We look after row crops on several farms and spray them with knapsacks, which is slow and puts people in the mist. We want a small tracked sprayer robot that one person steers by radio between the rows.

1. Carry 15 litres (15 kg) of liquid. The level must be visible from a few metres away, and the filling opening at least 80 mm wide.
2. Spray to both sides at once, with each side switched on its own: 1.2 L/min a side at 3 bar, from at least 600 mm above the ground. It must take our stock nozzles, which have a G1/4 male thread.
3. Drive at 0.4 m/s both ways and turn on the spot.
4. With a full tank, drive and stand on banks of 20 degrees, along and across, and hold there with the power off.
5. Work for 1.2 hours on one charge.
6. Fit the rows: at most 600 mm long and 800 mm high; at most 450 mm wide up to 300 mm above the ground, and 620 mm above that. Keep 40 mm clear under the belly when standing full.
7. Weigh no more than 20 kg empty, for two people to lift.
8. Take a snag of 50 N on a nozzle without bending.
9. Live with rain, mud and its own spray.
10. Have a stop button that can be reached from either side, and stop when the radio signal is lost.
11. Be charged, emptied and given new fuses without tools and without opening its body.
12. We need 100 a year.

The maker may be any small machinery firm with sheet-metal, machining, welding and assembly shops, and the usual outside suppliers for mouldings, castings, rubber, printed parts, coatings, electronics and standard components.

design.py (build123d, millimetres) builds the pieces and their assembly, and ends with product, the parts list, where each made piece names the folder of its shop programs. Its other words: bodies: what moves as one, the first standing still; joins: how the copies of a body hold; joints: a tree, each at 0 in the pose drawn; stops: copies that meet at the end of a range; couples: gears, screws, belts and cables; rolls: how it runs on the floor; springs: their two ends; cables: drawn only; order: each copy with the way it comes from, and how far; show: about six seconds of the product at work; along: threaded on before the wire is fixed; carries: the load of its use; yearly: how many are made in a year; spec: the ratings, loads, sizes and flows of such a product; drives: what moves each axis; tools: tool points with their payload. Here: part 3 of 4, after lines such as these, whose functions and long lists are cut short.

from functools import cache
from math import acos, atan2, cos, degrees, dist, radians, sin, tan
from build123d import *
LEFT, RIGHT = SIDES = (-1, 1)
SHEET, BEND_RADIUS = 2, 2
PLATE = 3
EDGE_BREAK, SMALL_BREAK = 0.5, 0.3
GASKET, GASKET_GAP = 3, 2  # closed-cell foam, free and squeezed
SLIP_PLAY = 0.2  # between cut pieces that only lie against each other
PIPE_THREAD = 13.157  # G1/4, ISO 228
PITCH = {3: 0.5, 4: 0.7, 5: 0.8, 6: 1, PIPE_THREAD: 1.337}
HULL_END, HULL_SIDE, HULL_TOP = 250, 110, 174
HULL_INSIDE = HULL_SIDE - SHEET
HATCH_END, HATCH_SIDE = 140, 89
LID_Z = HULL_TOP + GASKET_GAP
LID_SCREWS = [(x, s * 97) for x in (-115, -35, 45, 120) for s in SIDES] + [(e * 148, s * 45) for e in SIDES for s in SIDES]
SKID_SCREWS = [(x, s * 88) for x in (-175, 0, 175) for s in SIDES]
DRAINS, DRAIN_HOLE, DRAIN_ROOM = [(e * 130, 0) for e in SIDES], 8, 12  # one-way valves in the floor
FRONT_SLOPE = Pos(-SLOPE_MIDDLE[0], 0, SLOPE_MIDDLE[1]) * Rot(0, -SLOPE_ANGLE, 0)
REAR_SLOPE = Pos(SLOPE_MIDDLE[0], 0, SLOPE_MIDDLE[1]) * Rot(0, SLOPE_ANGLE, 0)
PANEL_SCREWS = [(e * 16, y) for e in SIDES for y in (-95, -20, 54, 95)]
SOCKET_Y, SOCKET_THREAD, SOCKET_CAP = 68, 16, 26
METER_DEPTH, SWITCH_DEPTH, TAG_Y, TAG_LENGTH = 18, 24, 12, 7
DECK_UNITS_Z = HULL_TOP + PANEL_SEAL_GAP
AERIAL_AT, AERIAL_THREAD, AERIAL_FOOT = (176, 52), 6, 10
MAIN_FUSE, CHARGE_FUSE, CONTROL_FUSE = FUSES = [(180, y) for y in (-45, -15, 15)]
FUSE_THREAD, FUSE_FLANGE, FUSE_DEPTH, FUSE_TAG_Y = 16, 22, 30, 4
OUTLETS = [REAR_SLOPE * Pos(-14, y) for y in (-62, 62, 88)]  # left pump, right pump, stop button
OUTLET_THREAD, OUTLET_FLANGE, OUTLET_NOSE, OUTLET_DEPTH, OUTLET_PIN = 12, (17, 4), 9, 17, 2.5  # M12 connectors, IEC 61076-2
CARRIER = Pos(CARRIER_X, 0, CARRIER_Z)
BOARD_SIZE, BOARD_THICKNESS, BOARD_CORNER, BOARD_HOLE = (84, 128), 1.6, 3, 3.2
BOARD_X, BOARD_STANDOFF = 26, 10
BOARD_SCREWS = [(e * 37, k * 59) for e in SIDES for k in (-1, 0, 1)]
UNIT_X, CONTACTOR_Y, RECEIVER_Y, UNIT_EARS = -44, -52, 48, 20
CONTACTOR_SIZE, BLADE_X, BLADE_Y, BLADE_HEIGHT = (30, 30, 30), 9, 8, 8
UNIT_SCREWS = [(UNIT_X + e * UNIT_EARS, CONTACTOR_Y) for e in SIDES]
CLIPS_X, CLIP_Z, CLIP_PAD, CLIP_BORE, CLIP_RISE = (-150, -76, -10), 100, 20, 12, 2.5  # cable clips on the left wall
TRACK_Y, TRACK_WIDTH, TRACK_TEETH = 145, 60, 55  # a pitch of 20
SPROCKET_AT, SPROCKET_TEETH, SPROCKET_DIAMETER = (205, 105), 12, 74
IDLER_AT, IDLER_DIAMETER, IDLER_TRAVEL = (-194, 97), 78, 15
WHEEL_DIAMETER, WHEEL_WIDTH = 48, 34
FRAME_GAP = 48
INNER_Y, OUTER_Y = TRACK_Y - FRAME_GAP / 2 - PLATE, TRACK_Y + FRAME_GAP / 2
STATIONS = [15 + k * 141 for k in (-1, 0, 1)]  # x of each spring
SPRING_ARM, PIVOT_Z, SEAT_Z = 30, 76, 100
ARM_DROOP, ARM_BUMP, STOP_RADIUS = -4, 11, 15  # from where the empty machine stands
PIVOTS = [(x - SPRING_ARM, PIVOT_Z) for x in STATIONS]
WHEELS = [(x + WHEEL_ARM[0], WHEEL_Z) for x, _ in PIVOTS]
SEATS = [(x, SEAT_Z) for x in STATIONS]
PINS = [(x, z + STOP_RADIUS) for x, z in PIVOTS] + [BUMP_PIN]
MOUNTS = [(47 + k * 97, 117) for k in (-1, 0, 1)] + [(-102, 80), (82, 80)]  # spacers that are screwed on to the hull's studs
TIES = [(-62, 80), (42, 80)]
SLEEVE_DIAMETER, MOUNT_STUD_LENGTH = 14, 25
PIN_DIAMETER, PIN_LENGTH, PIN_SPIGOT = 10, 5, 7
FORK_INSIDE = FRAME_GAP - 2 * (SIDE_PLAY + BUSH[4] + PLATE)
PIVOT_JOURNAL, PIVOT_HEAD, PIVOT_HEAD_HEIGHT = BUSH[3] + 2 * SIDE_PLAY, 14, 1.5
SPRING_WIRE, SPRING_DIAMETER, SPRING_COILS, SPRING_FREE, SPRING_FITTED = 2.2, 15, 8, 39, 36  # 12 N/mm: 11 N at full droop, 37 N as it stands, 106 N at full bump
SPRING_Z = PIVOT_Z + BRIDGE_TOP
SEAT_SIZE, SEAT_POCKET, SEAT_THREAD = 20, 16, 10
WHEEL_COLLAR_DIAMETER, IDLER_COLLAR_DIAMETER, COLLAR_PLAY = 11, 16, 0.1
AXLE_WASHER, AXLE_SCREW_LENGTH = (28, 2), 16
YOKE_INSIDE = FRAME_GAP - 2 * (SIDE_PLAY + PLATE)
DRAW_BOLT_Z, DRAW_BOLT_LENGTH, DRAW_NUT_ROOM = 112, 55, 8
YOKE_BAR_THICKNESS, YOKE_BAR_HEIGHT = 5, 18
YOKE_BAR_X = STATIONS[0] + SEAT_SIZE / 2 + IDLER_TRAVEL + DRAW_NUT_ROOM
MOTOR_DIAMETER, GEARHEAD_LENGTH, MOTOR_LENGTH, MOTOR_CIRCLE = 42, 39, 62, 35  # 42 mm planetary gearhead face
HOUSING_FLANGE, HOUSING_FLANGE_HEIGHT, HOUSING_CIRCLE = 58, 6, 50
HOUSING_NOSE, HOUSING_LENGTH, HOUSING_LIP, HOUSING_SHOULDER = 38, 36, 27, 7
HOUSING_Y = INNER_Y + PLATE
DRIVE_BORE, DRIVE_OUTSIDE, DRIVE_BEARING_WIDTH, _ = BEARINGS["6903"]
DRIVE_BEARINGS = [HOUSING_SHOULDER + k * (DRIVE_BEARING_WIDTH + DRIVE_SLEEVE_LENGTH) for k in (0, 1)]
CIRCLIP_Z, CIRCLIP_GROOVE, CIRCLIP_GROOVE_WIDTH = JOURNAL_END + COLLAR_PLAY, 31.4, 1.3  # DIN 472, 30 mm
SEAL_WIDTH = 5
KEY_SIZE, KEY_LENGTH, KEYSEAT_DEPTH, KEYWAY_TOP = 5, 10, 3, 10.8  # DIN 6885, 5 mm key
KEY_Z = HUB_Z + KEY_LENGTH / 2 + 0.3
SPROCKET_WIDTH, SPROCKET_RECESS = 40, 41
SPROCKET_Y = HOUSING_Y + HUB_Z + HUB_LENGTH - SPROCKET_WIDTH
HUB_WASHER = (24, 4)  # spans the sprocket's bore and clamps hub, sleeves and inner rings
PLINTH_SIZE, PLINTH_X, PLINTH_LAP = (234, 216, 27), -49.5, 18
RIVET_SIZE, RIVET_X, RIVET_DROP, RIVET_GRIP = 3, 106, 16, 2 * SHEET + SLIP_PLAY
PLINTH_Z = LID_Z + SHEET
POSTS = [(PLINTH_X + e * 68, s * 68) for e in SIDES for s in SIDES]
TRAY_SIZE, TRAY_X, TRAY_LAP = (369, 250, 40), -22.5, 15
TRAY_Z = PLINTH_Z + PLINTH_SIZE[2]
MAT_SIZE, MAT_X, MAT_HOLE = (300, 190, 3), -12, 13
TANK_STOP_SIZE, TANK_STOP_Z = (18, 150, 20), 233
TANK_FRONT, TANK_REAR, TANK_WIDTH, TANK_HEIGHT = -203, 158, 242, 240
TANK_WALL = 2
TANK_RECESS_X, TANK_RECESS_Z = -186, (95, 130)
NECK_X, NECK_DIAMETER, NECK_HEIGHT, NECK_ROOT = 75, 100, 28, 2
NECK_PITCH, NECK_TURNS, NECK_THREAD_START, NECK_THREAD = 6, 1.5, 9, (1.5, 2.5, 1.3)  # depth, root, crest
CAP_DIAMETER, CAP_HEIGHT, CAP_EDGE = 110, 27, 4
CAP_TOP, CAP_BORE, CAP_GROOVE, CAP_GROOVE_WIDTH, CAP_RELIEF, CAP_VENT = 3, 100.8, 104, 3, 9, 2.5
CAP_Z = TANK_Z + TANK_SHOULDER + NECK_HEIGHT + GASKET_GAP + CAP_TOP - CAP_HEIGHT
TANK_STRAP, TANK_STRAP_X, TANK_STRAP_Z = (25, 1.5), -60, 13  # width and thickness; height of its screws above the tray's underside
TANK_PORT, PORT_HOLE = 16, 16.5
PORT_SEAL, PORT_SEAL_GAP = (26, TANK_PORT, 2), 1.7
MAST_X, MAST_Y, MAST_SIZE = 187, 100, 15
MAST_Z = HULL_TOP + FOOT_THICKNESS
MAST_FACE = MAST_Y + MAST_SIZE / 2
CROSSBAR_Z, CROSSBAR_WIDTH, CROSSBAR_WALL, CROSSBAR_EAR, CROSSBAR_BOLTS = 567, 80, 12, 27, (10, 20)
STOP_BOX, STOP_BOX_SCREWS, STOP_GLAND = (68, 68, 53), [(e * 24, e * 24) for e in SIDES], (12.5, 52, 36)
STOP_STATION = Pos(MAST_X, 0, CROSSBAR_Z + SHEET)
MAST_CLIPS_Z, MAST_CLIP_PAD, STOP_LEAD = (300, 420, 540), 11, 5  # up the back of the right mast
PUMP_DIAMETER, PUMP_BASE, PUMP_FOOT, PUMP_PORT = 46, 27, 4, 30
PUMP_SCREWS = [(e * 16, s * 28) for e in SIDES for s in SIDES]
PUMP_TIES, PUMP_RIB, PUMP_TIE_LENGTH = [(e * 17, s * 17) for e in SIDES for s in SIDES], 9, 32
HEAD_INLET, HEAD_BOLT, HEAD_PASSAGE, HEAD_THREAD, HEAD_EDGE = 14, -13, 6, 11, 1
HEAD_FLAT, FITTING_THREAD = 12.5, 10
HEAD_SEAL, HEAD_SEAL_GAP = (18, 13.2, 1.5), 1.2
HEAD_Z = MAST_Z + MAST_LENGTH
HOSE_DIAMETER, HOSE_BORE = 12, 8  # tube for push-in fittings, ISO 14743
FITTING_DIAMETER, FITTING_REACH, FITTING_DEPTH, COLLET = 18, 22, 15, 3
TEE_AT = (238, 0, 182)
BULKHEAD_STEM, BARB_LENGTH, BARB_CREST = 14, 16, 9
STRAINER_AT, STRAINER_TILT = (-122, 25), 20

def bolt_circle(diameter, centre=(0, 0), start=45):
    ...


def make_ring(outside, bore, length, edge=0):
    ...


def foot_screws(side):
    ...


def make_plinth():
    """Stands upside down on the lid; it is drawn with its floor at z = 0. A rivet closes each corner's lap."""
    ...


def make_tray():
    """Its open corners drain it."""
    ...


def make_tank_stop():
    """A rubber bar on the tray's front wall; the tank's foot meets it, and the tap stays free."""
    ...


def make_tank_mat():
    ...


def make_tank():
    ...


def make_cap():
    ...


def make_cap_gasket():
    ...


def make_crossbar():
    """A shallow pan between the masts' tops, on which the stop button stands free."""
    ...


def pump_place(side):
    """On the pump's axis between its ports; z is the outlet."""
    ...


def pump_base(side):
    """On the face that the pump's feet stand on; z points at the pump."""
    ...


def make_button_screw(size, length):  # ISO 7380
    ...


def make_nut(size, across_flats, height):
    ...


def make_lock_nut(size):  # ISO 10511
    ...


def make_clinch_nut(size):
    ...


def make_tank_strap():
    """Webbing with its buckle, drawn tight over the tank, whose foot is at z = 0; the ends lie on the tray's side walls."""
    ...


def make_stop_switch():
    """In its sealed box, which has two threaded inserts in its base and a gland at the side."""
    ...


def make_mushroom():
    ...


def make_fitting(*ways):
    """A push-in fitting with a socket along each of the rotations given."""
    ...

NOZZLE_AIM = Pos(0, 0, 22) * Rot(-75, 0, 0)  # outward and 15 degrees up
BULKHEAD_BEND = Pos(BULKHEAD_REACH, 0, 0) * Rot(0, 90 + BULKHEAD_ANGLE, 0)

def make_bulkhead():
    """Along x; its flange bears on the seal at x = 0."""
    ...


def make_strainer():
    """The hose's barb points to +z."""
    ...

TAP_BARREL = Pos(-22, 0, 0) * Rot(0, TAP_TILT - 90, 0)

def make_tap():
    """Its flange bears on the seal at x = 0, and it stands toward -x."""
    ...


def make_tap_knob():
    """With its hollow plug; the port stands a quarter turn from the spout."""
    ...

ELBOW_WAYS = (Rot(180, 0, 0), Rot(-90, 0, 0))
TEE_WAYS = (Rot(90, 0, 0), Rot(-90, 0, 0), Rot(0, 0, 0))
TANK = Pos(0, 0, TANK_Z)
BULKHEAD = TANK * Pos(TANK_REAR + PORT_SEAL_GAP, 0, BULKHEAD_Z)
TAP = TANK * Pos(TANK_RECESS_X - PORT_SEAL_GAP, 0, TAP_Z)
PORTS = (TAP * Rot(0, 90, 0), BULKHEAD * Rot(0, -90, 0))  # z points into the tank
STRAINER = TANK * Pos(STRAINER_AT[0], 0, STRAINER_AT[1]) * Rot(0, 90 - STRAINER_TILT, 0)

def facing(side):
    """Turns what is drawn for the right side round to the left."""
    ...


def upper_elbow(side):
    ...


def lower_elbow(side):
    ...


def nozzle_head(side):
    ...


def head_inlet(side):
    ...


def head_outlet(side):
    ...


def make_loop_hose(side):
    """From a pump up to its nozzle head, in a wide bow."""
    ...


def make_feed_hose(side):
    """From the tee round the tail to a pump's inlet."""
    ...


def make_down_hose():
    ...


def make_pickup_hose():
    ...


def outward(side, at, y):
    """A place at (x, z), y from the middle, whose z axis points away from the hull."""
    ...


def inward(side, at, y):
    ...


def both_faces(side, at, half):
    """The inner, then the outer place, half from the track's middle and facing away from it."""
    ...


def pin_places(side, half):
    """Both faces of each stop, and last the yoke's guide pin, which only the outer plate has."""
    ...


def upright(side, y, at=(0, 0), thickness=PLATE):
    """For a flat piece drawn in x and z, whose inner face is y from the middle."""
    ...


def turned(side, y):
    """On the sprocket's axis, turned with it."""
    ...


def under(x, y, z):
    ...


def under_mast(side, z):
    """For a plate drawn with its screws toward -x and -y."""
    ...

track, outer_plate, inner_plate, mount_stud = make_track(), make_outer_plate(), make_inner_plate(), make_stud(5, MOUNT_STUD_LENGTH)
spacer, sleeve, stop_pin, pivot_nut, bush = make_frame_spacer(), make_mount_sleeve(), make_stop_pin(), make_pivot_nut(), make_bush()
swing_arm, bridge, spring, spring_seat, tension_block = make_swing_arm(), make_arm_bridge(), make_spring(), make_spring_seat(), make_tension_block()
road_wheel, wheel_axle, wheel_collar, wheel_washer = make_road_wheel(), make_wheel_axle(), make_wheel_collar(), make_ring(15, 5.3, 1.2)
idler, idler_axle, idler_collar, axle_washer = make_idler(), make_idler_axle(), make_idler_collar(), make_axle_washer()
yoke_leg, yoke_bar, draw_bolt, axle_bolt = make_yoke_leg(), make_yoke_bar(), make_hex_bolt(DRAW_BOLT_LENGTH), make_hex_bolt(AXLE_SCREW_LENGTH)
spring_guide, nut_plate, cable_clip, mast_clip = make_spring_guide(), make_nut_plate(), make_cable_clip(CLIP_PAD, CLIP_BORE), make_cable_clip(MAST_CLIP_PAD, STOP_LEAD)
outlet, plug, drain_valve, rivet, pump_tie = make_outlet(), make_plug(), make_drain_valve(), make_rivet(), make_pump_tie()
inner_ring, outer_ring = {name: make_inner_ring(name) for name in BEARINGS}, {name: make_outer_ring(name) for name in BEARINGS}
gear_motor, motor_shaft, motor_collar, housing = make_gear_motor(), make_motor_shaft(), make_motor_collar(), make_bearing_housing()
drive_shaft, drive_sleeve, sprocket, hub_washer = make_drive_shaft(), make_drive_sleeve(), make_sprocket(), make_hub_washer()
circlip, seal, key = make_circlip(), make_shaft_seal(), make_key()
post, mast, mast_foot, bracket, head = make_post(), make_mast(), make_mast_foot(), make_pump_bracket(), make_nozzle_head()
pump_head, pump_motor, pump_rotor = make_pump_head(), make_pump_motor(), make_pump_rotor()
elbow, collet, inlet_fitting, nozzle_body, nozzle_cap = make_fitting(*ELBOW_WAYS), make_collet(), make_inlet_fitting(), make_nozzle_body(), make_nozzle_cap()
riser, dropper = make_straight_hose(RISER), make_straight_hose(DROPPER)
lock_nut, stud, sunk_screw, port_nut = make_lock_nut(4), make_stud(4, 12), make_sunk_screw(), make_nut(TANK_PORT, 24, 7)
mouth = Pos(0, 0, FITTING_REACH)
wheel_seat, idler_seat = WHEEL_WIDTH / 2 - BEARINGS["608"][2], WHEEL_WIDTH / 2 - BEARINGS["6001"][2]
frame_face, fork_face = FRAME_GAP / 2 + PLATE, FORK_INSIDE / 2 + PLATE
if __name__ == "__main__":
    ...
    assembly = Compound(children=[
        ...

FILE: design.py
        *[place * stop_pin for s in SIDES for place in pin_places(s, FRAME_GAP / 2 - PIN_LENGTH)],  # Stop pin
        *[place * make_button_screw(5, 8) for s in SIDES for place in pin_places(s, frame_face)],  # Pin screw
        *[place * pivot_nut for s in SIDES for at in PIVOTS for place in both_faces(s, at, FRAME_GAP / 2 - PIVOT_JOURNAL)],  # Pivot nut
        *[place * make_button_screw(5, 8) for s in SIDES for at in PIVOTS for place in both_faces(s, at, frame_face)],  # Pivot screw
        *[upright(s, y, at) * swing_arm for s in SIDES for at in PIVOTS for y in (TRACK_Y - fork_face, TRACK_Y + FORK_INSIDE / 2)],  # Swing arm
        *[Pos(x, s * TRACK_Y, SPRING_Z - PLATE) * bridge for s in SIDES for x in STATIONS],  # Arm bridge
        *[under(x, s * TRACK_Y, SPRING_Z) * spring_guide for s in SIDES for x in STATIONS],  # Spring guide
        *[place * bush for s in SIDES for at in PIVOTS for place in both_faces(s, at, fork_face)],  # Pivot bush
        *[Pos(x, s * TRACK_Y, SPRING_Z) * spring for s in SIDES for x in STATIONS],  # Spring
        *[Pos(x, s * TRACK_Y, SEAT_Z) * spring_seat for s in SIDES for x in STATIONS[1:]],  # Spring seat
        *[Pos(STATIONS[0], s * TRACK_Y, SEAT_Z) * tension_block for s in SIDES],  # Tension block
        *[outward(s, at, TRACK_Y) * road_wheel for s in SIDES for at in WHEELS],  # Road wheel
        *[place * outer_ring["608"] for s in SIDES for at in WHEELS for place in both_faces(s, at, wheel_seat)],  # Wheel bearing outer ring
        *[place * inner_ring["608"] for s in SIDES for at in WHEELS for place in both_faces(s, at, wheel_seat)],  # Wheel bearing inner ring
        *[outward(s, at, TRACK_Y - FORK_INSIDE / 2) * wheel_axle for s in SIDES for at in WHEELS],  # Wheel axle
        *[place * wheel_collar for s in SIDES for at in WHEELS for place in both_faces(s, at, WHEEL_WIDTH / 2)],  # Wheel collar
        *[place * wheel_washer for s in SIDES for at in WHEELS for place in both_faces(s, at, fork_face)],  # Wheel washer
        *[place * make_button_screw(5, 12) for s in SIDES for at in WHEELS for place in both_faces(s, at, fork_face + 1.2)],  # Wheel screw
        *[outward(s, IDLER_AT, TRACK_Y) * idler for s in SIDES],  # Idler
        *[place * outer_ring["6001"] for s in SIDES for place in both_faces(s, IDLER_AT, idler_seat)],  # Idler bearing outer ring
        *[place * inner_ring["6001"] for s in SIDES for place in both_faces(s, IDLER_AT, idler_seat)],  # Idler bearing inner ring
        *[outward(s, IDLER_AT, HOUSING_Y) * idler_axle for s in SIDES],  # Idler axle
        *[place * idler_collar for s in SIDES for place in both_faces(s, IDLER_AT, WHEEL_WIDTH / 2)],  # Idler collar
        *[place * axle_washer for s in SIDES for place in both_faces(s, IDLER_AT, frame_face)],  # Axle washer
        *[inward(s, IDLER_AT, INNER_Y - AXLE_WASHER[1]) * axle_bolt for s in SIDES],  # Axle bolt
        *[outward(s, IDLER_AT, OUTER_Y + PLATE + AXLE_WASHER[1]) * make_button_screw(6, AXLE_SCREW_LENGTH) for s in SIDES],  # Axle screw
        *[upright(s, y, IDLER_AT) * yoke_leg for s in SIDES for y in (TRACK_Y - YOKE_INSIDE / 2 - PLATE, TRACK_Y + YOKE_INSIDE / 2)],  # Yoke leg
        *[Pos(YOKE_BAR_X, s * TRACK_Y, DRAW_BOLT_Z) * Rot(0, 90, 0) * yoke_bar for s in SIDES],  # Yoke bar
        *[Pos(YOKE_BAR_X + YOKE_BAR_THICKNESS, s * TRACK_Y, DRAW_BOLT_Z) * Rot(0, 90, 0) * draw_bolt for s in SIDES],  # Draw bolt
        *[Pos(YOKE_BAR_X - COLLAR_PLAY, s * TRACK_Y, DRAW_BOLT_Z) * Rot(0, -90, 0) * make_lock_nut(6) for s in SIDES],  # Draw bolt nut

        *[outward(s, SPROCKET_AT, INNER_Y) * gear_motor for s in SIDES],  # Gear motor
        *[turned(s, INNER_Y) * motor_shaft for s in SIDES],  # Gear motor shaft
        *[outward(s, at, HOUSING_Y) * make_button_screw(4, 10) for s in SIDES for at in bolt_circle(MOTOR_CIRCLE, SPROCKET_AT, 0)],  # Motor screw
        *[outward(s, SPROCKET_AT, HULL_SIDE) * motor_collar for s in SIDES],  # Motor collar
        *[outward(s, SPROCKET_AT, HOUSING_Y) * housing for s in SIDES],  # Bearing housing
        *[outward(s, at, HOUSING_Y + HOUSING_FLANGE_HEIGHT) * make_button_screw(4, 16) for s in SIDES for at in bolt_circle(HOUSING_CIRCLE, SPROCKET_AT)],  # Housing screw
        *[outward(s, SPROCKET_AT, HOUSING_Y + z) * outer_ring["6903"] for s in SIDES for z in DRIVE_BEARINGS],  # Drive bearing outer ring
        *[outward(s, SPROCKET_AT, HOUSING_Y + z) * inner_ring["6903"] for s in SIDES for z in DRIVE_BEARINGS],  # Drive bearing inner ring
        *[outward(s, SPROCKET_AT, HOUSING_Y + z + DRIVE_BEARING_WIDTH) * drive_sleeve for s in SIDES for z in DRIVE_BEARINGS],  # Drive sleeve
        *[outward(s, SPROCKET_AT, HOUSING_Y + CIRCLIP_Z + 0.05) * circlip for s in SIDES],  # Circlip
        *[outward(s, SPROCKET_AT, HOUSING_Y + HOUSING_LENGTH - SEAL_WIDTH - EDGE_BREAK) * seal for s in SIDES],  # Shaft seal
        *[turned(s, HOUSING_Y) * drive_shaft for s in SIDES],  # Drive shaft
        *[turned(s, HOUSING_Y + KEY_Z) * Pos(DRIVE_BORE / 2 - KEYSEAT_DEPTH, 0) * key for s in SIDES],  # Key
        *[turned(s, SPROCKET_Y) * sprocket for s in SIDES],  # Sprocket
        *[turned(s, SPROCKET_Y + SPROCKET_WIDTH) * hub_washer for s in SIDES],  # Hub washer
        *[turned(s, SPROCKET_Y + SPROCKET_WIDTH + HUB_WASHER[1]) * make_button_screw(5, 12) for s in SIDES],  # Hub screw
        *[Pos(0, s * TRACK_Y, 0) * Rot(90, 0, 0) * track for s in SIDES],  # Track

        *[Pos(x, y, PLINTH_Z) * post for x, y in POSTS],  # Post
        *[under(x, y, LID_Z) * make_button_screw(5, 12) for x, y in POSTS],  # Post screw
        under(PLINTH_X, 0, TRAY_Z) * make_plinth(),  # Plinth-1
        *[outward(s, (PLINTH_X + e * RIVET_X, TRAY_Z - RIVET_DROP), PLINTH_SIZE[1] / 2 + SLIP_PLAY + SHEET) * rivet for s in SIDES for e in SIDES],  # Plinth rivet
        Pos(TRAY_X, 0, TRAY_Z) * make_tray(),  # Tray-1
        *[Pos(x, y, TRAY_Z + SHEET) * make_button_screw(5, 12) for x, y in POSTS],  # Tray screw
        Pos(MAT_X, 0, TRAY_Z + SHEET) * make_tank_mat(),  # Tank mat-1
        Pos(TRAY_X - TRAY_SIZE[0] / 2 + SHEET, 0, TANK_STOP_Z) * make_tank_stop(),  # Tank stop-1
        TANK * make_tank(),  # Tank-1
        TANK * Pos(TANK_STRAP_X, 0, 0) * make_tank_strap(),  # Tank strap-1
        *[inward(s, (TANK_STRAP_X, TRAY_Z + TANK_STRAP_Z), TRAY_SIZE[1] / 2 - SHEET) * make_clinch_nut(4) for s in SIDES],  # Tray nut
        *[outward(s, (TANK_STRAP_X, TRAY_Z + TANK_STRAP_Z), TRAY_SIZE[1] / 2 + TANK_STRAP[1]) * make_button_screw(4, 8) for s in SIDES],  # Tank strap screw
        Pos(NECK_X, 0, CAP_Z) * make_cap(),  # Cap-1
        Pos(NECK_X, 0, CAP_Z + CAP_HEIGHT - CAP_TOP - GASKET) * make_cap_gasket(),  # Cap gasket-1
        TAP * make_tap(),  # Tap-1
        TAP * TAP_BARREL * make_tap_knob(),  # Tap knob-1
        BULKHEAD * make_bulkhead(),  # Bulkhead fitting-1
        BULKHEAD * BULKHEAD_BEND * mouth * collet,  # Bulkhead collet-1
        *[port * make_ring(*PORT_SEAL) for port in PORTS],  # Port seal
        PORTS[0] * Pos(0, 0, PORT_SEAL_GAP + TANK_WALL) * port_nut,  # Tap nut-1
        PORTS[1] * Pos(0, 0, PORT_SEAL_GAP + TANK_WALL) * port_nut,  # Port nut-1
        make_pickup_hose(),  # Pickup hose-1
        STRAINER * make_strainer(),  # Strainer-1

        *[under_mast(s, HULL_TOP) * mast_foot for s in SIDES],  # Mast foot
        *[Pos(x, y, MAST_Z) * make_button_screw(5, 12) for s in SIDES for x, y in foot_screws(s)],  # Foot screw
        *[Pos(MAST_X, s * MAST_Y, MAST_Z) * mast for s in SIDES],  # Mast
        *[Pos(MAST_X, s * MAST_Y, 0) * facing(s) * bracket for s in SIDES],  # Pump bracket
        *[outward(s, (MAST_X, HEAD_Z + HEAD_BOLT), MAST_FACE) * make_button_screw(4, 20) for s in SIDES],  # Mast bolt
        *[inward(s, (MAST_X, HEAD_Z + HEAD_BOLT), MAST_FACE - MAST_SIZE) * make_nut(4, 7, 3.2) for s in SIDES],  # Mast nut
        Pos(MAST_X, 0, CROSSBAR_Z) * make_crossbar(),  # Crossbar-1
        *[outward(s, (MAST_X, CROSSBAR_Z + z), MAST_FACE) * make_button_screw(4, 25) for s in SIDES for z in CROSSBAR_BOLTS],  # Crossbar bolt
        *[inward(s, (MAST_X, CROSSBAR_Z + z), MAST_FACE - MAST_SIZE - SHEET) * lock_nut for s in SIDES for z in CROSSBAR_BOLTS],  # Crossbar nut
        STOP_STATION * make_stop_switch(),  # Stop switch-1
        STOP_STATION * Pos(0, 0, STOP_BOX[2]) * make_mushroom(),  # Stop button-1
        *[STOP_STATION * under(x, y, -SHEET) * make_button_screw(4, 8) for x, y in STOP_BOX_SCREWS],  # Stop switch screw
        *[Pos(MAST_X + MAST_SIZE / 2, MAST_Y, z) * Rot(0, 90, 0) * mast_clip for z in MAST_CLIPS_Z],  # Mast clip
        *[pump_base(s) * under(x, y, -SHEET) * make_clinch_nut(4) for s in SIDES for x, y in PUMP_SCREWS],  # Pump nut
        *[pump_base(s) * Pos(x, y, PUMP_FOOT) * make_button_screw(4, 10) for s in SIDES for x, y in PUMP_SCREWS],  # Pump screw
        *[pump_place(s) * Rot(90 + 90 * s, 0, 0) * pump_motor for s in SIDES],  # Pump motor
        *[pump_place(s) * pump_rotor for s in SIDES],  # Pump rotor
        *[pump_place(s) * pump_head for s in SIDES],  # Pump head
        *[pump_place(s) * Pos(-13, y, z) * Rot(0, -90, 0) * pump_tie for s in SIDES for y, z in PUMP_TIES],  # Pump tie screw
        *[pump_place(s) * Pos(0, 0, PUMP_PORT - FITTING_DEPTH) * riser for s in SIDES],  # Riser hose
        *[pump_place(s) * under(0, 0, FITTING_DEPTH - PUMP_PORT) * dropper for s in SIDES],  # Inlet hose
        *[place(s) * elbow for s in SIDES for place in (upper_elbow, lower_elbow)],  # Elbow
        *[place(s) * way * mouth * collet for s in SIDES for place in (upper_elbow, lower_elbow) for way in ELBOW_WAYS],  # Elbow collet
        Pos(TEE_AT) * make_fitting(*TEE_WAYS),  # Tee-1
        *[Pos(TEE_AT) * way * mouth * collet for way in TEE_WAYS],  # Tee collet
        make_down_hose(),  # Down hose-1
        make_feed_hose(LEFT),  # Left feed hose-1
        make_feed_hose(RIGHT),  # Right feed hose-1
        make_loop_hose(LEFT),  # Left loop hose-1
        make_loop_hose(RIGHT),  # Right loop hose-1
        *[nozzle_head(s) * head for s in SIDES],  # Nozzle head
        *[head_inlet(s) * inlet_fitting for s in SIDES],  # Head fitting
        *[head_inlet(s) * mouth * collet for s in SIDES],  # Head fitting collet
        *[place(s) * under(0, 0, 0) * make_ring(*HEAD_SEAL) for s in SIDES for place in (head_inlet, head_outlet)],  # Head seal
        *[head_outlet(s) * nozzle_body for s in SIDES],  # Nozzle body
        *[head_outlet(s) * NOZZLE_AIM * Pos(0, 0, 14) * nozzle_cap for s in SIDES],  # Nozzle cap
    ])


# ================================================================ Product
SIDE_NAME = {LEFT: "left", RIGHT: "right"}
PLUS_X, MINUS_X, PLUS_Y, ABOVE, BELOW, OUT_OF_HATCH = [1, 0, 0], [-1, 0, 0], [0, 1, 0], [0, 0, 1], [0, 0, -1], [0, 0, 160]
BLACK, BRIGHT, STAINLESS, ANODISED = "black paint", "aluminium", "stainless steel", "#2c2c2a anodised aluminium"
ALU_SHEET, ALU_BAR, TURNED_STAINLESS = "aluminium 5052-H32", "aluminium 6061-T6", "stainless steel 303"
STEEL, MAST_STEEL = "mild steel S235", "structural steel S355"


def copies(piece, count, *groups):
    """The names of a piece's copies: those of one group (a side, a station) of so many, or with no group all."""
    first = 0
    for index, size in groups:
        first = first * size + index
    return [f"{piece}-{first * count + k + 1}" for k in range(count)]


def of_side(piece, side, count=1):
    return copies(piece, count, (int(side > 0), 2))


def of_station(piece, side, station, count=1):
    return copies(piece, count, (int(side > 0), 2), (station, len(STATIONS)))


def one(piece, side):
    return of_side(piece, side)[0]


def point(place, *at):
    return [round(v, 2) for v in (place * Pos(*at)).position] if at else [round(v, 2) for v in place.position]


def way(place, sign=1):
    return [round(sign * v, 5) for v in Plane(place).z_dir]


def made(name, material, finish, **more):
    return {name: {"folder": name.lower().replace(" ", "_"), "material": material, "finish": finish, **more}}


def bought(names, what, finish=None, grams=None, **more):
    extra = {key: value for key, value in (("finish", finish), ("grams", grams)) if value}
    return {name: {"bought": what, **extra, **more} for name in names.split(", ")}


def thread(male, size, pitch, start, end):
    return {"male": male, "d": size, "pitch": pitch, "from": list(start), "to": list(end)}


def z_thread(male, size, pitch, start, end):
    return {"threads": [thread(male, size, pitch, (0, 0, start), (0, 0, end))]}


def put(names, source=None, travel=40, **more):
    return {"put": names if isinstance(names, list) else [names], **({"from": source, "travel": travel} if source else {}), **more}


def group(name, *steps):
    return {"group": name, "steps": list(steps)}


def through_hatch(piece, places, lift):
    """What goes in through the hatch of the welded hull."""
    return [put(name, path=[lift, [-x / 2, -y / 2, 0], OUT_OF_HATCH]) for name, (x, y) in zip(copies(piece, len(places)), places)]


HOSE = dict(finish="clear", material="TPU", tube=HOSE_DIAMETER)
FUSE_HOLDER, PLUG = z_thread(True, FUSE_THREAD, 1, 0, -12), z_thread(False, OUTLET_THREAD, 1, 0, OUTLET_NOSE + 1)
OUTLET = {"threads": [thread(True, OUTLET_THREAD, 1.5, (0, 0, 0), (0, 0, -12)), thread(True, OUTLET_THREAD, 1, (0, 0, OUTLET_FLANGE[1]), (0, 0, OUTLET_FLANGE[1] + OUTLET_NOSE))]}
BLUE = "#2038b0 plastic"
pieces = {
    **made("Tub", ALU_SHEET, BLACK), **made("Nose", ALU_SHEET, BLACK), **made("Tail", ALU_SHEET, BLACK), **made("Lid", ALU_SHEET, BLACK),
    **made("Lid gasket", "foam", "black foam"), **made("Panel gasket", "foam", "black foam"), **made("Cap gasket", "foam", "black foam"),  # closed-cell EPDM
    **made("Skid plate", "HDPE", "black plastic"), **made("Switch panel", ALU_SHEET, "white paint"),
    **made("Battery cradle", ALU_SHEET, BRIGHT), **made("Battery strap", ALU_SHEET, BRIGHT), **made("Battery pad", "foam", "black foam"),
    **made("Board carrier", ALU_SHEET, BRIGHT), **made("Controller board", "FR4", "green"),
    **made("Inner plate", ALU_BAR, BLACK), **made("Outer plate", ALU_BAR, BLACK),
    **made("Mount sleeve", ALU_BAR, BRIGHT), **made("Frame spacer", ALU_BAR, ANODISED),
    **made("Stop pin", TURNED_STAINLESS, STAINLESS), **made("Pivot nut", TURNED_STAINLESS, STAINLESS),
    **made("Swing arm", STEEL, BLACK), **made("Arm bridge", STEEL, BLACK), **made("Spring", "stainless steel 304", STAINLESS),
    **made("Spring guide", STEEL, BLACK), **made("Spring seat", ALU_BAR, ANODISED),
    **made("Tension block", ALU_BAR, ANODISED, threads=[thread(False, 6, PITCH[6], *[(e * SEAT_SIZE / 2, 0, DRAW_BOLT_Z - SEAT_Z) for e in SIDES])]),

    **made("Road wheel", "acetal (POM)", "black plastic"), **made("Idler", "acetal (POM)", "black plastic"),
    **made("Wheel axle", TURNED_STAINLESS, STAINLESS), **made("Idler axle", TURNED_STAINLESS, STAINLESS),
    **made("Wheel collar", TURNED_STAINLESS, STAINLESS), **made("Idler collar", TURNED_STAINLESS, STAINLESS),
    **made("Axle washer", "stainless steel 304", STAINLESS), **made("Yoke leg", STEEL, BLACK), **made("Yoke bar", STEEL, BLACK),
    **made("Motor collar", ALU_BAR, BLACK), **made("Bearing housing", ALU_BAR, ANODISED),
    **made("Drive shaft", TURNED_STAINLESS, STAINLESS), **made("Drive sleeve", TURNED_STAINLESS, STAINLESS),
    **made("Sprocket", ALU_BAR, ANODISED), **made("Hub washer", STEEL, BLACK),
    **made("Post", ALU_BAR, BRIGHT), **made("Plinth", ALU_SHEET, BRIGHT), **made("Tray", ALU_SHEET, BRIGHT), **made("Tank mat", "rubber EPDM", "light grey rubber"),
    **made("Tank", "PET", "clear"), **made("Cap", "PP", "white plastic"), **made("Tank stop", "rubber EPDM", "light grey rubber"),
    **made("Mast", MAST_STEEL, BLACK), **made("Mast foot", MAST_STEEL, BLACK), **made("Pump bracket", MAST_STEEL, BLACK),
    **made("Nut plate", MAST_STEEL, "zinc steel"), **made("Nozzle head", "acetal (POM)", "black plastic"), **made("Crossbar", ALU_SHEET, BLACK),

    **bought("Lid nut, Skid nut, Pump nut, Tray nut", "CLINCH M4"), **bought("Panel nut, Unit nut", "CLINCH M3"), **bought("Mount stud", f"STUD M5x{MOUNT_STUD_LENGTH}"),
    **bought("Battery stud", "STUD M4x12"), **bought("Carrier standoff", "STANDOFF M4x8"), **bought("Board standoff", "STANDOFF M3x10"),
    **bought("Skid screw", "ISO10642 M4x10", STAINLESS), **bought("Motor screw, Pump screw", "ISO7380 M4x10", STAINLESS),
    **bought("Lid screw", "ISO7380 M4x10", "blackened steel"), **bought("Foot screw", "ISO7380 M5x12", "blackened steel"),
    **bought("Panel screw, Board screw, Unit screw", "ISO7380 M3x8", STAINLESS), **bought("Carrier screw, Stop switch screw, Tank strap screw", "ISO7380 M4x8", STAINLESS),
    **bought("Outer screw, Inner screw, Wheel screw, Hub screw, Post screw, Tray screw", "ISO7380 M5x12", STAINLESS),
    **bought("Pin screw, Pivot screw", "ISO7380 M5x8", STAINLESS), **bought("Mast bolt", "ISO7380 M4x20", STAINLESS),
    **bought("Axle screw", f"ISO7380 M6x{AXLE_SCREW_LENGTH}", STAINLESS), **bought("Axle bolt", f"ISO4017 M6x{AXLE_SCREW_LENGTH}", STAINLESS),  # a spanner reaches the bolt between hull and track
    **bought("Housing screw", "ISO7380 M4x16", STAINLESS), **bought("Crossbar bolt", "ISO7380 M4x25", STAINLESS), **bought("Plinth rivet", f"RIVET {RIVET_SIZE}x{RIVET_GRIP}", BRIGHT),
    **bought("Draw bolt", f"ISO4017 M6x{DRAW_BOLT_LENGTH}", STAINLESS), **bought("Draw bolt nut", "ISO7040 M6", STAINLESS),
    **bought("Strap nut, Crossbar nut", "ISO10511 M4", STAINLESS), **bought("Mast nut", "ISO4032 M4", STAINLESS),
    **bought("Wheel washer", "large washer DIN 9021, 5.3 x 15 x 1.2", STAINLESS, 1.5, material="stainless steel 304"),
    **bought("Lid spacer", "spacer washer 4.3 x 9 x 2", STAINLESS, 0.8, material="stainless steel 304"),
    **bought("Panel spacer", "spacer washer 3.2 x 7 x 2", STAINLESS, 0.5, material="stainless steel 304"),
    **bought("Track", "endless rubber track 60 x 20 x 55 with buried aramid plies, teeth and guide lugs", "black rubber", material="rubber NR"),
    **bought("Wheel bearing outer ring, Wheel bearing inner ring", "BEARING 608"), **bought("Idler bearing outer ring, Idler bearing inner ring", "BEARING 6001"),
    **bought("Drive bearing outer ring, Drive bearing inner ring", "BEARING 6903"),
    **bought("Pivot bush", "polymer flanged bush 10 x 12 x 4", "dark grey plastic", 0.4, material="acetal (POM)"),
    **bought("Circlip", "internal circlip DIN 472 30 x 1.2", "blackened steel", 2, material="spring steel", flexible=True),
    **bought("Shaft seal", "lip seal 20 x 30 x 5", "black rubber", 3, material="rubber NBR"),
    **bought("Key", "parallel key DIN 6885 A 5 x 5 x 10, A4", STAINLESS, 1.8, material="stainless steel 316"),
    **bought("Drain valve", "duckbill drain valve for an 8 mm hole", "black rubber", 0.4, material="rubber EPDM"),
    **bought("Socket seal", "sealing washer 16 x 24 x 1.5", "black rubber", 0.4, material="rubber EPDM"),
    **bought("Fuse seal", "sealing washer 16 x 22 x 1.5", "black rubber", 0.3, material="rubber EPDM"),
    **bought("Outlet seal", "sealing washer 12 x 17 x 1.5", "black rubber", 0.2, material="rubber EPDM"),
    **bought("Aerial seal", "sealing washer 6 x 10 x 1.5", "black rubber", 0.1, material="rubber EPDM"),
    **bought("Voltmeter seal", "bezel gasket for a 26.5 x 49.5 cut-out", "black rubber", 0.6, material="rubber EPDM"),
    **bought("Main switch seal", "bezel gasket for a 29 x 41 cut-out", "black rubber", 0.9, material="rubber EPDM"),
    **bought("Fuse nut", "panel nut M16 x 1", "nickel", 3, **z_thread(False, FUSE_THREAD, 1, 0, 3)), **bought("Outlet nut", "ISO4035 M12x1.5"),
    **bought("Mast clip", "self-adhesive cable clip, 5 mm", "black plastic", 0.5, material="PA6"),
    **bought("Cable clip", "self-adhesive cable clip, 12 mm", "black plastic", 1.5, material="PA6"),
    **bought("Tank strap", "polyester strap 25 mm with hand-operated cam buckle and an eyelet at each end, sewn to length", "black plastic", 70, material="PET"),

    **bought("Gear motor", MOTOR := "planetary gear motor 42 mm, brushed, 12 V 80 W, 49:1, 100 rpm, 6 N m, with spring-applied brake 12 V 6 W, 0.14 N m", "steel", 750,
             threads=[thread(False, 4, 0.7, (x, y, 0), (x, y, -8)) for x, y in bolt_circle(MOTOR_CIRCLE, start=0)]),
    **bought("Gear motor shaft", MOTOR, "steel", 22),
    **bought("Battery", "LiFePO4 battery 12.8 V 20 Ah with protection board and thermistor, 40 A", "dark grey plastic", 2400),
    **bought("Contactor", "power relay 12 V 70 A with coil diode", "black plastic", 45),
    **bought("Main fuse", "sealed panel fuse holder with 30 A fuse", "black plastic", 20, **FUSE_HOLDER),
    **bought("Charge fuse", "sealed panel fuse holder with 5 A fuse", "black plastic", 20, **FUSE_HOLDER),
    **bought("Control fuse", "sealed panel fuse holder with 3 A fuse", "black plastic", 20, **FUSE_HOLDER),
    **bought("Pump socket", "M12 panel socket, T-coded, 12 A, IP67", "nickel", 14, **OUTLET),
    **bought("Pump plug", "M12 cable plug, T-coded, 12 A, IP67", "black plastic", 15, **PLUG),
    **bought("Stop socket", "M12 panel socket, A-coded, 4 A, IP67", "nickel", 14, **OUTLET),
    **bought("Stop plug", "M12 cable plug, A-coded, 4 A, IP67", "black plastic", 15, **PLUG),
    **bought("Receiver", "2.4 GHz six-channel radio receiver 5 V with fail-safe", "black plastic", 15),
    **bought("Aerial", AERIAL := "2.4 GHz stub aerial with bulkhead socket", "black rubber", 12, **z_thread(True, AERIAL_THREAD, 0.75, 0, -10)),
    **bought("Aerial nut", AERIAL, "brass", 0.4, **z_thread(False, AERIAL_THREAD, 0.75, 0, 2)),
    **bought("Charge socket", SOCKET := "charging socket GX16, 2 poles, 5 A, with cap", "grey rubber", 18, **z_thread(True, SOCKET_THREAD, 1, 0, -14)),
    **bought("Socket nut", SOCKET, "nickel", 3, **z_thread(False, SOCKET_THREAD, 1, 0, 3)),
    **bought("Voltmeter", "panel voltmeter 5 to 30 V, snap-in, sealed", "dark grey plastic", 20, material="ABS"),
    **bought("Main switch", SWITCH := "rocker switch 40 A 12 V, snap-in, sealed", "black plastic", 30, material="PA6"), **bought("Main switch rocker", SWITCH, "red plastic", 5),
    **bought("Stop switch", STOP := "emergency stop switch in an IP66 box, 40 mm mushroom, latching, normally closed, 3 A", "yellow plastic", 150,
             threads=[thread(False, 4, PITCH[4], (x, y, 0), (x, y, 8)) for x, y in STOP_BOX_SCREWS]), **bought("Stop button", STOP, "red plastic", 15),

    **bought("Pump motor", PUMP := "DC motor 12 V 24 W with diaphragm pump head, 12 mm push-in ports, 3 L/min open, 1.6 at 3 bar, bypass relief valve 3 bar, pressure switch 4.1 bar",
             "#1e2028 plastic", 222, threads=[thread(False, 3, PITCH[3], (13, y, z), (21, y, z)) for y, z in PUMP_TIES]),
    **bought("Pump tie screw", PUMP, STAINLESS, 2, **z_thread(True, 3, PITCH[3], -20, -PUMP_TIE_LENGTH)),
    **bought("Pump rotor", PUMP, "steel", 90), **bought("Pump head", PUMP, "#26282e plastic", 70, material="PP"),
    **bought("Elbow", ELBOW := "push-in elbow 12 mm", "dark grey plastic", 16, material="acetal (POM)"), **bought("Elbow collet", ELBOW, BLUE, 1),
    **bought("Tee", TEE := "push-in tee 12 mm", "dark grey plastic", 24, material="acetal (POM)"), **bought("Tee collet", TEE, BLUE, 1),
    **bought("Head fitting", INLET := "push-in fitting G1/4 to 12 mm", "nickel", 22, material="stainless steel 316", **z_thread(True, PIPE_THREAD, PITCH[PIPE_THREAD], 0, -FITTING_THREAD)),
    **bought("Head fitting collet", INLET, BLUE, 1), **bought("Head seal", "sealing washer G1/4, 13.2 x 18 x 1.5", "black rubber", 0.2, material="rubber EPDM"),
    **bought("Bulkhead fitting", THROUGH := "bulkhead fitting M16, 8 mm barb to 45 degree push-in 12 mm", "brass", 55, material="brass CW617N",
             threads=[thread(True, TANK_PORT, 1.5, (0, 0, 0), (-BULKHEAD_STEM, 0, 0))]), **bought("Bulkhead collet", THROUGH, BLUE, 1),
    **bought("Tap", TAP_UNIT := "container tap M16, quarter turn", "#58b050 plastic", 17, material="PP", threads=[thread(True, TANK_PORT, 1.5, (0, 0, 0), (BULKHEAD_STEM, 0, 0))]),
    **bought("Tap knob", TAP_UNIT, "#e8402c plastic", 12, material="PP"),
    **bought("Tap nut", "back nut M16 x 1.5, plastic", "#58b050 plastic", 3, material="PP", **z_thread(False, TANK_PORT, 1.5, 0, 7)),
    **bought("Port nut", "back nut M16 x 1.5, brass", "brass", 18, material="brass CW617N", **z_thread(False, TANK_PORT, 1.5, 0, 7)),
    **bought("Port seal", "sealing washer 16 x 26 x 2", "white rubber", 1, material="rubber EPDM"),
    **bought("Strainer", "weighted suction strainer, 8 mm barb", "white plastic", 35, material="PP"),
    **bought("Nozzle body", NOZZLE := "swivel spray nozzle G1/4, hollow cone, 1.2 L/min at 3 bar, with screen and drip stop", "black plastic", 20, material="acetal (POM)",
             threads=[thread(True, PIPE_THREAD, PITCH[PIPE_THREAD], (0, 0, 0), (0, 0, -FITTING_THREAD)), thread(True, 14, 1.5, point(NOZZLE_AIM, 0, 0, 14), point(NOZZLE_AIM, 0, 0, 24))]),
    **bought("Nozzle cap", NOZZLE, "yellow plastic", 5, material="acetal (POM)", **z_thread(False, 14, 1.5, 0, 10)),
    **bought("Pickup hose", "polyurethane hose 12 x 8, cut to length", **{**HOSE, "finish": "#dfe8ea plastic"}),
    **bought("Down hose, Left feed hose, Right feed hose, Left loop hose, Right loop hose, Riser hose, Inlet hose", "polyurethane hose 12 x 8, cut to length", **HOSE),
}

bodies, joints, stops, couples, springs, drives = {"frame": []}, [], [], [], [], []
# Every screw that has no lock nut goes in with medium threadlocker, which also seals its thread; the gear motors, inner plates and
# bearing housings go on with liquid gasket. Neither is listed as a join
joins = [["Nose-1", "Tub-1", "weld"], ["Tail-1", "Tub-1", "weld"],  # TIG, from outside
         ["Voltmeter-1", "Switch panel-1", "snap"], ["Main switch-1", "Switch panel-1", "snap"],
         ["Receiver-1", "Board carrier-1", "glue"], ["Battery pad-1", "Battery strap-1", "glue"],  # both by adhesive tape
         ["Tank mat-1", "Tray-1", "glue"], ["Tank stop-1", "Tray-1", "glue"], ["Tank-1", "Tank mat-1", "rests"],
         ["Pickup hose-1", "Bulkhead fitting-1", "press"], ["Pickup hose-1", "Strainer-1", "press"],
         ["Down hose-1", "Bulkhead fitting-1", "press"], ["Down hose-1", "Tee-1", "press"]]
lid_nuts = {"Tub-1": [], "Nose-1": [], "Tail-1": []}
for nut, (x, _) in zip(copies("Lid nut", len(LID_SCREWS)), LID_SCREWS):
    lid_nuts["Tub-1" if abs(x) < HATCH_END else "Nose-1" if x < 0 else "Tail-1"].append(nut)
joins += [[nut, sheet, "press"] for sheet, nuts in lid_nuts.items() for nut in nuts]
for piece, count, sheet in (("Skid nut", len(SKID_SCREWS), "Tub-1"), ("Mount stud", 2 * len(MOUNTS), "Tub-1"), ("Panel nut", len(PANEL_SCREWS), "Nose-1"), ("Battery stud", 4, "Tub-1"),
                            ("Carrier standoff", 4, "Tub-1"), ("Board standoff", len(BOARD_SCREWS), "Board carrier-1"), ("Unit nut", len(UNIT_SCREWS), "Board carrier-1"), ("Tray nut", 2, "Tray-1")):
    joins += [[name, sheet, "press"] for name in copies(piece, count)]
joins += [[clip, "Tub-1", "glue"] for clip in copies("Cable clip", len(CLIPS_X))] + [[clip, "Mast-2", "glue"] for clip in copies("Mast clip", len(MAST_CLIPS_Z))]
joins += [[collar, "Tub-1", "weld"] for collar in copies("Motor collar", 2)] + [[valve, "Tub-1", "snap"] for valve in copies("Drain valve", len(DRAINS))]

frame_steps, drive_steps, mast_steps, hose_steps = [], [], [], []
for s in SIDES:
    side, out, inn, y = SIDE_NAME[s], [0, s, 0], [0, -s, 0], s * TRACK_Y

    def hinge(name, on, at, **more):
        joints.append({"name": name, "type": "hinge", "on": on, "moves": name, "at": [at[0], y, at[1]], "axis": [0, -1, 0], **more})

    def wheel_steps(wheel, axle, outer, inner, collars):
        joins.extend([[ring, wheel, "press"] for ring in outer] + [[ring, axle, "press"] for ring in inner])
        # The first inner ring is backed from outside as the axle goes in; the second bearing is pressed by both its rings
        return [put(wheel), put([outer[0], inner[0]], inn), put(axle, out, 60), put([outer[1], inner[1]], out), put(collars[0], inn), put(collars[1], out)]

    # Drive: gear motor, socket shaft in two bearings, sprocket
    sprocket_joint, belt = f"{side} sprocket", one("Track", s)
    drive_inner, drive_outer, drive_sleeves = (of_side(piece, s, 2) for piece in ("Drive bearing inner ring", "Drive bearing outer ring", "Drive sleeve"))
    bodies[sprocket_joint] = [one(piece, s) for piece in ("Gear motor shaft", "Drive shaft", "Key", "Sprocket", "Hub washer", "Hub screw")] + drive_inner + drive_sleeves
    hinge(sprocket_joint, "frame", SPROCKET_AT)
    drives.append({"joint": sprocket_joint, "by": [one("Gear motor", s), one("Gear motor shaft", s)], "rated": 6, "peak": 10, "speed": 600, "brake": True})
    joins += [[ring, one("Bearing housing", s), "press"] for ring in drive_outer + of_side("Shaft seal", s)] + [[ring, one("Drive shaft", s), "press"] for ring in drive_inner]

    # Tensioner: the draw bolt pulls the yoke and the idler's axle along the slots
    legs, idler_inner, idler_outer, idler_collars, axle_washers = (
        of_side(piece, s, 2) for piece in ("Yoke leg", "Idler bearing inner ring", "Idler bearing outer ring", "Idler collar", "Axle washer"))
    axle_screws = [one("Axle bolt", s), one("Axle screw", s)]
    bodies[f"{side} tensioner"] = [one("Idler axle", s), one("Yoke bar", s)] + legs + idler_inner + idler_collars + axle_washers + axle_screws
    bodies[f"{side} idler"], bodies[f"{side} draw bolt"] = of_side("Idler", s) + idler_outer, [one("Draw bolt", s), one("Draw bolt nut", s)]
    joints.append({"name": f"{side} tensioner", "type": "slide", "on": "frame", "moves": f"{side} tensioner", "at": [IDLER_AT[0], y, IDLER_AT[1]], "axis": MINUS_X,
                   "range": [-IDLER_TRAVEL, IDLER_TRAVEL], "holds_by": [axle_washers[1], one("Outer plate", s)]})
    joints.append({"name": f"{side} draw bolt", "type": "hinge", "on": f"{side} tensioner", "moves": f"{side} draw bolt", "at": [YOKE_BAR_X, y, DRAW_BOLT_Z],
                   "axis": MINUS_X, "range": [-360 * IDLER_TRAVEL, 360 * IDLER_TRAVEL]})
    couples.append({"follows": f"{side} tensioner", "drive": f"{side} draw bolt", "ratio": PITCH[6] / 360, "between": [one("Tension block", s), one("Draw bolt", s)]})
    stops += [{"joint": f"{side} tensioner", "at": end * IDLER_TRAVEL, "between": [axle_screws[1], one("Outer plate", s)]} for end in SIDES]
    hinge(f"{side} idler", f"{side} tensioner", IDLER_AT)
    couples.append({"follows": f"{side} idler", "drive": sprocket_joint, "between": [one("Sprocket", s), one("Idler", s)], "belt": belt})
    joins += [[leg, one("Yoke bar", s), "weld"] for leg in legs]  # MIG fillets
    frame_steps += [group(f"{side} yoke", put(one("Yoke bar", s)), put(legs, MINUS_X)),
                    group(f"{side} idler wheel", *wheel_steps(one("Idler", s), one("Idler axle", s), idler_outer, idler_inner, idler_collars)),
                    group(f"{side} tensioner", put(f"@{side} yoke"), put(f"@{side} idler wheel", BELOW, 80))]

    # Suspension: three sprung forks
    pins, pin_screws, pivot_screws = of_side("Stop pin", s, 2 * len(PINS) + 1), of_side("Pin screw", s, 2 * len(PINS) + 1), of_side("Pivot screw", s, 2 * len(PIVOTS))
    inner_pins, outer_pins = pins[:-1:2], pins[1::2] + pins[-1:]
    joins += [[pin, one(plate, s), "press"] for plate, names in (("Inner plate", inner_pins), ("Outer plate", outer_pins)) for pin in names]
    seats = of_side("Tension block", s) + of_side("Spring seat", s, 2)
    for k, place in enumerate(("front", "middle", "rear")):
        arm, wheel = f"{side} {place} arm", f"{side} {place} wheel"
        cheeks, bushes, nuts, inner, outer, collars, washers, screws = (of_station(piece, s, k, 2) for piece in (
            "Swing arm", "Pivot bush", "Pivot nut", "Wheel bearing inner ring", "Wheel bearing outer ring", "Wheel collar", "Wheel washer", "Wheel screw"))
        (web,), (guide,), (axle,), (roller,), (coil,) = (of_station(piece, s, k) for piece in ("Arm bridge", "Spring guide", "Wheel axle", "Road wheel", "Spring"))
        bodies[arm], bodies[wheel] = [web, guide, axle] + cheeks + bushes + inner + collars + washers + screws, [roller] + outer
        hinge(arm, "frame", PIVOTS[k], range=[ARM_DROOP, ARM_BUMP])
        hinge(wheel, arm, WHEELS[k])
        stops += [{"joint": arm, "at": end, "between": [cheeks[1], pins[2 * k + 1]]} for end in (ARM_DROOP, ARM_BUMP)]
        springs.append({"copy": coil, "from": [arm, [STATIONS[k], y, SPRING_Z]], "to": ["frame", [STATIONS[k], y, SPRING_Z + SPRING_FITTED]]})
        couples.append({"follows": wheel, "drive": sprocket_joint, "between": [one("Sprocket", s), roller], "belt": belt})
        joins += [[name, web, "weld"] for name in (*cheeks, guide)]  # MIG fillets and a plug weld
        joins += [[bush_name, cheek, "press"] for bush_name, cheek in zip(bushes, cheeks)]
        frame_steps += [group(wheel, *wheel_steps(roller, axle, outer, inner, collars)),
                        group(arm, put(web), put(cheeks[0], inn), put(cheeks[1], out), put(guide, ABOVE), put(bushes[0], inn), put(bushes[1], out),
                              put(nuts[0], out, 12), put(nuts[1], inn, 12), put(f"@{wheel}", BELOW, 60),
                              put(washers[0], inn), put(screws[0], inn), put(washers[1], out), put(screws[1], out), put(coil, ABOVE))]

    inner_screws, outer_screws = of_side("Inner screw", s, len(SEATS + TIES)), of_side("Outer screw", s, len(SEATS + MOUNTS + TIES))
    spacers = of_side("Frame spacer", s, len(MOUNTS + TIES))
    frame_steps += [
        group(f"{side} outer plate", put(one("Outer plate", s)), put(outer_pins, inn), put(pin_screws[1::2] + pin_screws[-1:], out)),
        group(f"{side} track frame", put(one("Inner plate", s)), put(inner_pins, out), put(pin_screws[:-1:2], inn),
              put([one("Gear motor", s), one("Gear motor shaft", s)], inn), put(of_side("Motor screw", s, 4), out),
              *[put(f"@{side} {place} arm", out, 60) for place in ("front", "middle", "rear")], put(pivot_screws[::2], inn),
              put(seats, ABOVE, 60), put(inner_screws[:len(SEATS)], inn),
              put(f"@{side} tensioner", ABOVE, 100), put(one("Draw bolt nut", s), ABOVE), put(one("Draw bolt", s), PLUS_X, 60),
              put(spacers[len(MOUNTS):], out, 60), put(inner_screws[len(SEATS):], inn), put(axle_washers[0], inn), put(axle_screws[0], inn)),
        group(f"{side} hub", put(one("Bearing housing", s)), put([drive_outer[0], drive_inner[0]], out), put(one("Drive shaft", s), inn, 60), put(drive_sleeves[0], out),
              put([drive_outer[1], drive_inner[1]], out), put(one("Circlip", s), out), put(drive_sleeves[1], out), put(one("Shaft seal", s), out),
              put(one("Key", s), way(turned(s, 0) * Rot(0, 90, 0)), 20))]
    joins.append([one("Circlip", s), one("Bearing housing", s), "snap"])
    drive_steps += [put(of_side("Mount sleeve", s, len(MOUNTS)), out), put(f"@{side} track frame", out, 140), put(spacers[:len(MOUNTS)], out, 60),
                    put(f"@{side} hub", out, 60), put(of_side("Housing screw", s, 4), out, 70),
                    put(f"@{side} outer plate", out), put(outer_screws + pivot_screws[1::2], out), put(axle_washers[1], out), put(axle_screws[1], out),
                    put(one("Sprocket", s), out, 50), put(one("Hub washer", s), out), put(one("Hub screw", s), out),
                    put(belt, in_place="wound")]  # with the idler drawn back it goes on the sprocket first, and is then turned on to the idler

    # Pump, mast and nozzle
    bodies[f"{side} pump"] = of_side("Pump rotor", s)
    joints.append({"name": f"{side} pump", "type": "hinge", "on": "frame", "moves": f"{side} pump", "at": point(pump_place(s)), "axis": PLUS_X})
    drives.append({"joint": f"{side} pump", "by": [one("Pump motor", s), one("Pump rotor", s)], "rated": 0.05, "peak": 0.15, "speed": 18000, "brake": False})
    elbows, collets = of_side("Elbow", s, 2), of_side("Elbow collet", s, 4)
    loop, feed, pump_nuts = f"{side.title()} loop hose-1", f"{side.title()} feed hose-1", of_side("Pump nut", s, 4)
    joins += [[one("Mast", s), one(piece, s), "weld"] for piece in ("Mast foot", "Pump bracket")]  # MIG
    joins += [[nut, one("Pump bracket", s), "press"] for nut in pump_nuts]
    joins += [[one("Nut plate", s), "Tail-1", "glue"]]
    joins += [[hose, socket, "press"] for hose, sockets in ((one("Riser hose", s), (one("Pump head", s), elbows[0])), (one("Inlet hose", s), (one("Pump head", s), elbows[1])),
                                                            (loop, (elbows[0], one("Head fitting", s))), (feed, (elbows[1], "Tee-1"))) for socket in sockets]
    delivery_way, suction_way, seals = way(pump_place(s)), way(pump_place(s), -1), of_side("Head seal", s, 2)
    mast_steps += [
        group(f"{side} pump", put([one(piece, s) for piece in ("Pump motor", "Pump rotor", "Pump head")] + of_side("Pump tie screw", s, 4)),
              put(one("Riser hose", s), delivery_way), put(one("Inlet hose", s), suction_way),
              put([elbows[0], *collets[:2]], delivery_way), put([elbows[1], *collets[2:]], suction_way)),
        group(f"{side} mast", put(one("Mast foot", s)), put(one("Mast", s), ABOVE), put(one("Pump bracket", s), out), put(pump_nuts, way(pump_base(s), -1), 40),
              put(one("Nozzle head", s), ABOVE), put(one("Mast bolt", s), out), put(one("Mast nut", s), inn),
              put(seals[0], out), put([one("Head fitting", s), one("Head fitting collet", s)], out),
              put(seals[1], ABOVE), put([one("Nozzle body", s), one("Nozzle cap", s)], ABOVE)),
        put(f"@{side} mast", ABOVE), put(of_side("Foot screw", s, 3), ABOVE),
        put(f"@{side} pump", way(pump_base(s)), 50), put(of_side("Pump screw", s, 4), way(pump_base(s)))]
    hose_steps += [put(loop, in_place="threaded")]

bodies["tap"], bodies["cap"] = ["Tap knob-1"], ["Cap-1", "Cap gasket-1"]
joints += [{"name": "tap", "type": "hinge", "on": "frame", "moves": "tap", "at": point(TAP * TAP_BARREL), "axis": way(TAP * TAP_BARREL, -1), "range": [0, 90], "holds_by": ["Tap knob-1", "Tap-1"]},
           {"name": "cap", "type": "screw", "pitch": NECK_PITCH, "on": "frame", "moves": "cap", "at": [NECK_X, 0, CAP_Z], "axis": ABOVE, "range": [0, 900], "comes_out": True}]

panel_way, rear_way = way(FRONT_SLOPE), way(REAR_SLOPE)
through_neck = [[NECK_X - x, 0, 0] for x in (TANK_RECESS_X, TANK_REAR)]
order = [
    # All self-clinching fasteners are pressed into the three loose sheets, before these are welded
    put("Tub-1"), put(lid_nuts["Tub-1"], path=[[0, 0, -10], [400, 0, 0]]), put(copies("Skid nut", len(SKID_SCREWS)), path=[[0, 0, 10], [450, 0, 0]]),
    *[put(of_side("Mount stud", s, len(MOUNTS)), path=[[0, -30 * s, 0], [400, 0, 0]]) for s in SIDES], put(copies("Battery stud", 4) + copies("Carrier standoff", 4), BELOW),
    group("nose", put("Nose-1"), put(lid_nuts["Nose-1"], BELOW, 140), put(copies("Panel nut", len(PANEL_SCREWS)), path=[[round(-10 * v, 2) for v in panel_way], [130, 0, 0]])),
    group("tail", put("Tail-1"), put(lid_nuts["Tail-1"], BELOW, 140)),
    *[put(one("Motor collar", s), [0, s, 0]) for s in SIDES], put("@nose", MINUS_X, 130), put("@tail", PLUS_X, 130),
    *through_hatch("Nut plate", [(MAST_X, s * MAST_Y) for s in SIDES], [0, 0, -10]), *through_hatch("Cable clip", [(x, -HULL_INSIDE) for x in CLIPS_X], [0, 10, 0]),
    put(copies("Drain valve", len(DRAINS)), ABOVE, 140), put("Skid plate-1", BELOW), put(copies("Skid screw", 6), BELOW),
    put(copies("Outlet seal", len(OUTLETS)), rear_way), put(copies("Pump socket", 2) + ["Stop socket-1"], rear_way),
    put(copies("Outlet nut", len(OUTLETS)), path=[[round(-20 * v, 2) for v in rear_way], [-120, -12, 0], OUT_OF_HATCH]),
    put(["Aerial seal-1", *copies("Fuse seal", len(FUSES))], ABOVE), put(["Aerial-1", "Main fuse-1", "Charge fuse-1", "Control fuse-1"], ABOVE, 50),
    put(["Aerial nut-1", *copies("Fuse nut", len(FUSES))], path=[[0, 0, -40], [-80, 0, 0], OUT_OF_HATCH]),
    group("controller", put("Board carrier-1"), put(copies("Board standoff", len(BOARD_SCREWS)) + copies("Unit nut", len(UNIT_SCREWS)), BELOW),
          put("Controller board-1", ABOVE), put(copies("Board screw", len(BOARD_SCREWS)), ABOVE),
          put(["Contactor-1", "Receiver-1"], ABOVE), put(copies("Unit screw", len(UNIT_SCREWS)), ABOVE)),
    *frame_steps, *drive_steps,
    put("@controller", path=[[0, 0, 8], [-60, 0, 0], [0, 0, 140]]), put(copies("Carrier screw", 4), ABOVE),
    group("strap", put("Battery strap-1"), put("Battery pad-1", BELOW, 110)),
    put("Battery cradle-1", ABOVE, 140), put("Battery-1", ABOVE, 140), put("@strap", ABOVE, 140), put(copies("Strap nut", 4), ABOVE),
    group("panel", put("Switch panel-1"), put(["Socket seal-1", "Voltmeter seal-1", "Main switch seal-1"], panel_way),
          put(["Charge socket-1", "Voltmeter-1"], panel_way), put(["Main switch-1", "Main switch rocker-1"], panel_way), put("Socket nut-1", way(FRONT_SLOPE, -1), 25)),
    put("Panel gasket-1", panel_way), put(copies("Panel spacer", len(PANEL_SCREWS)), panel_way), put("@panel", panel_way, 50), put(copies("Panel screw", len(PANEL_SCREWS)), panel_way),
    group("lid", put("Lid-1"), put(copies("Post", 4), ABOVE), put(copies("Post screw", 4), BELOW)),
    put("Lid gasket-1", ABOVE), put(copies("Lid spacer", len(LID_SCREWS)), ABOVE), put("@lid", ABOVE), put(copies("Lid screw", len(LID_SCREWS)), ABOVE),
    *mast_steps,
    group("crossbar", put("Crossbar-1"), put(["Stop switch-1", "Stop button-1"], ABOVE), put(copies("Stop switch screw", len(STOP_BOX_SCREWS)), BELOW)), put("@crossbar", PLUS_X, 70),
    *[step for s in SIDES for step in (put(of_side("Crossbar bolt", s, 2), [0, s, 0]), put(of_side("Crossbar nut", s, 2), path=[[0, -12 * s, 0], [0, 0, 150]]))],
    put(copies("Mast clip", len(MAST_CLIPS_Z)), PLUS_X), put(copies("Pump plug", 2) + ["Stop plug-1"], rear_way),
    group("plinth", put("Plinth-1"), *[put(of_side("Plinth rivet", s, 2), [0, s, 0]) for s in SIDES]), put("@plinth", ABOVE, 60),
    group("tray", put("Tray-1"), *[put(one("Tray nut", s), [0, -s, 0]) for s in SIDES]), put("@tray", path=[[0, 0, 2], [-400, 0, 0]]), put(copies("Tray screw", 4), ABOVE), put("Tank mat-1", ABOVE), put("Tank stop-1", ABOVE),
    group("cap", put("Cap-1"), put("Cap gasket-1", BELOW)),
    group("tank", put("Tank-1"), put("Port seal-1", MINUS_X), put(["Tap-1", "Tap knob-1"], MINUS_X), put("Port seal-2", PLUS_X), put(["Bulkhead fitting-1", "Bulkhead collet-1"], PLUS_X),
          *[put(nut, path=[move, [0, 0, 260]]) for nut, move in zip(("Tap nut-1", "Port nut-1"), through_neck)],
          put("Strainer-1", path=[[0, 0, 40], [NECK_X - STRAINER_AT[0], 0, 0], [0, 0, 240]]), put("Pickup hose-1", in_place="threaded"),  # the strainer goes in on its hose
          put("@cap", ABOVE, 25, lead=NECK_PITCH, at=[NECK_X, 0, CAP_Z])),
    put("@tank", path=[[0, 0, 3], [-1, 0, 40], [-400, 0, 0]]),
    put("Tank strap-1", ABOVE, 250), *[put(one("Tank strap screw", s), [0, s, 0]) for s in SIDES],
    put("Down hose-1", in_place="threaded"), put(["Tee-1", *copies("Tee collet", 3)], path=[[0, 0, -0.1], [40, 0, 0]]),
    put("Left feed hose-1", in_place="threaded"), put("Right feed hose-1", in_place="threaded"), *hose_steps,
]


def cable(diameter, colour, start, *more):
    """From one terminal (point, way out of it) by way of points (point, direction) to another terminal."""
    *between, (end, out_of) = more
    places = [start, *between, (end, [-v for v in out_of])]
    return {"d": diameter, "finish": f"{colour} rubber", "through": [["frame", list(at), list(direction)] for at, direction in places]}


def board_pin(plug, height, offset=0):
    return point(CARRIER, BOARD_X + plug[0], plug[1] + offset, BOARD_STANDOFF + BOARD_THICKNESS + height), ABOVE


def blade(column, row):
    return point(CARRIER, UNIT_X + column * BLADE_X, CONTACTOR_Y + row * BLADE_Y, SHEET + CONTACTOR_SIZE[2] + BLADE_HEIGHT), ABOVE


def fuse_tag(fuse, side):
    return [fuse[0] - 3, fuse[1] + side * FUSE_TAG_Y, DECK_UNITS_Z - FUSE_DEPTH - TAG_LENGTH / 2], MINUS_X
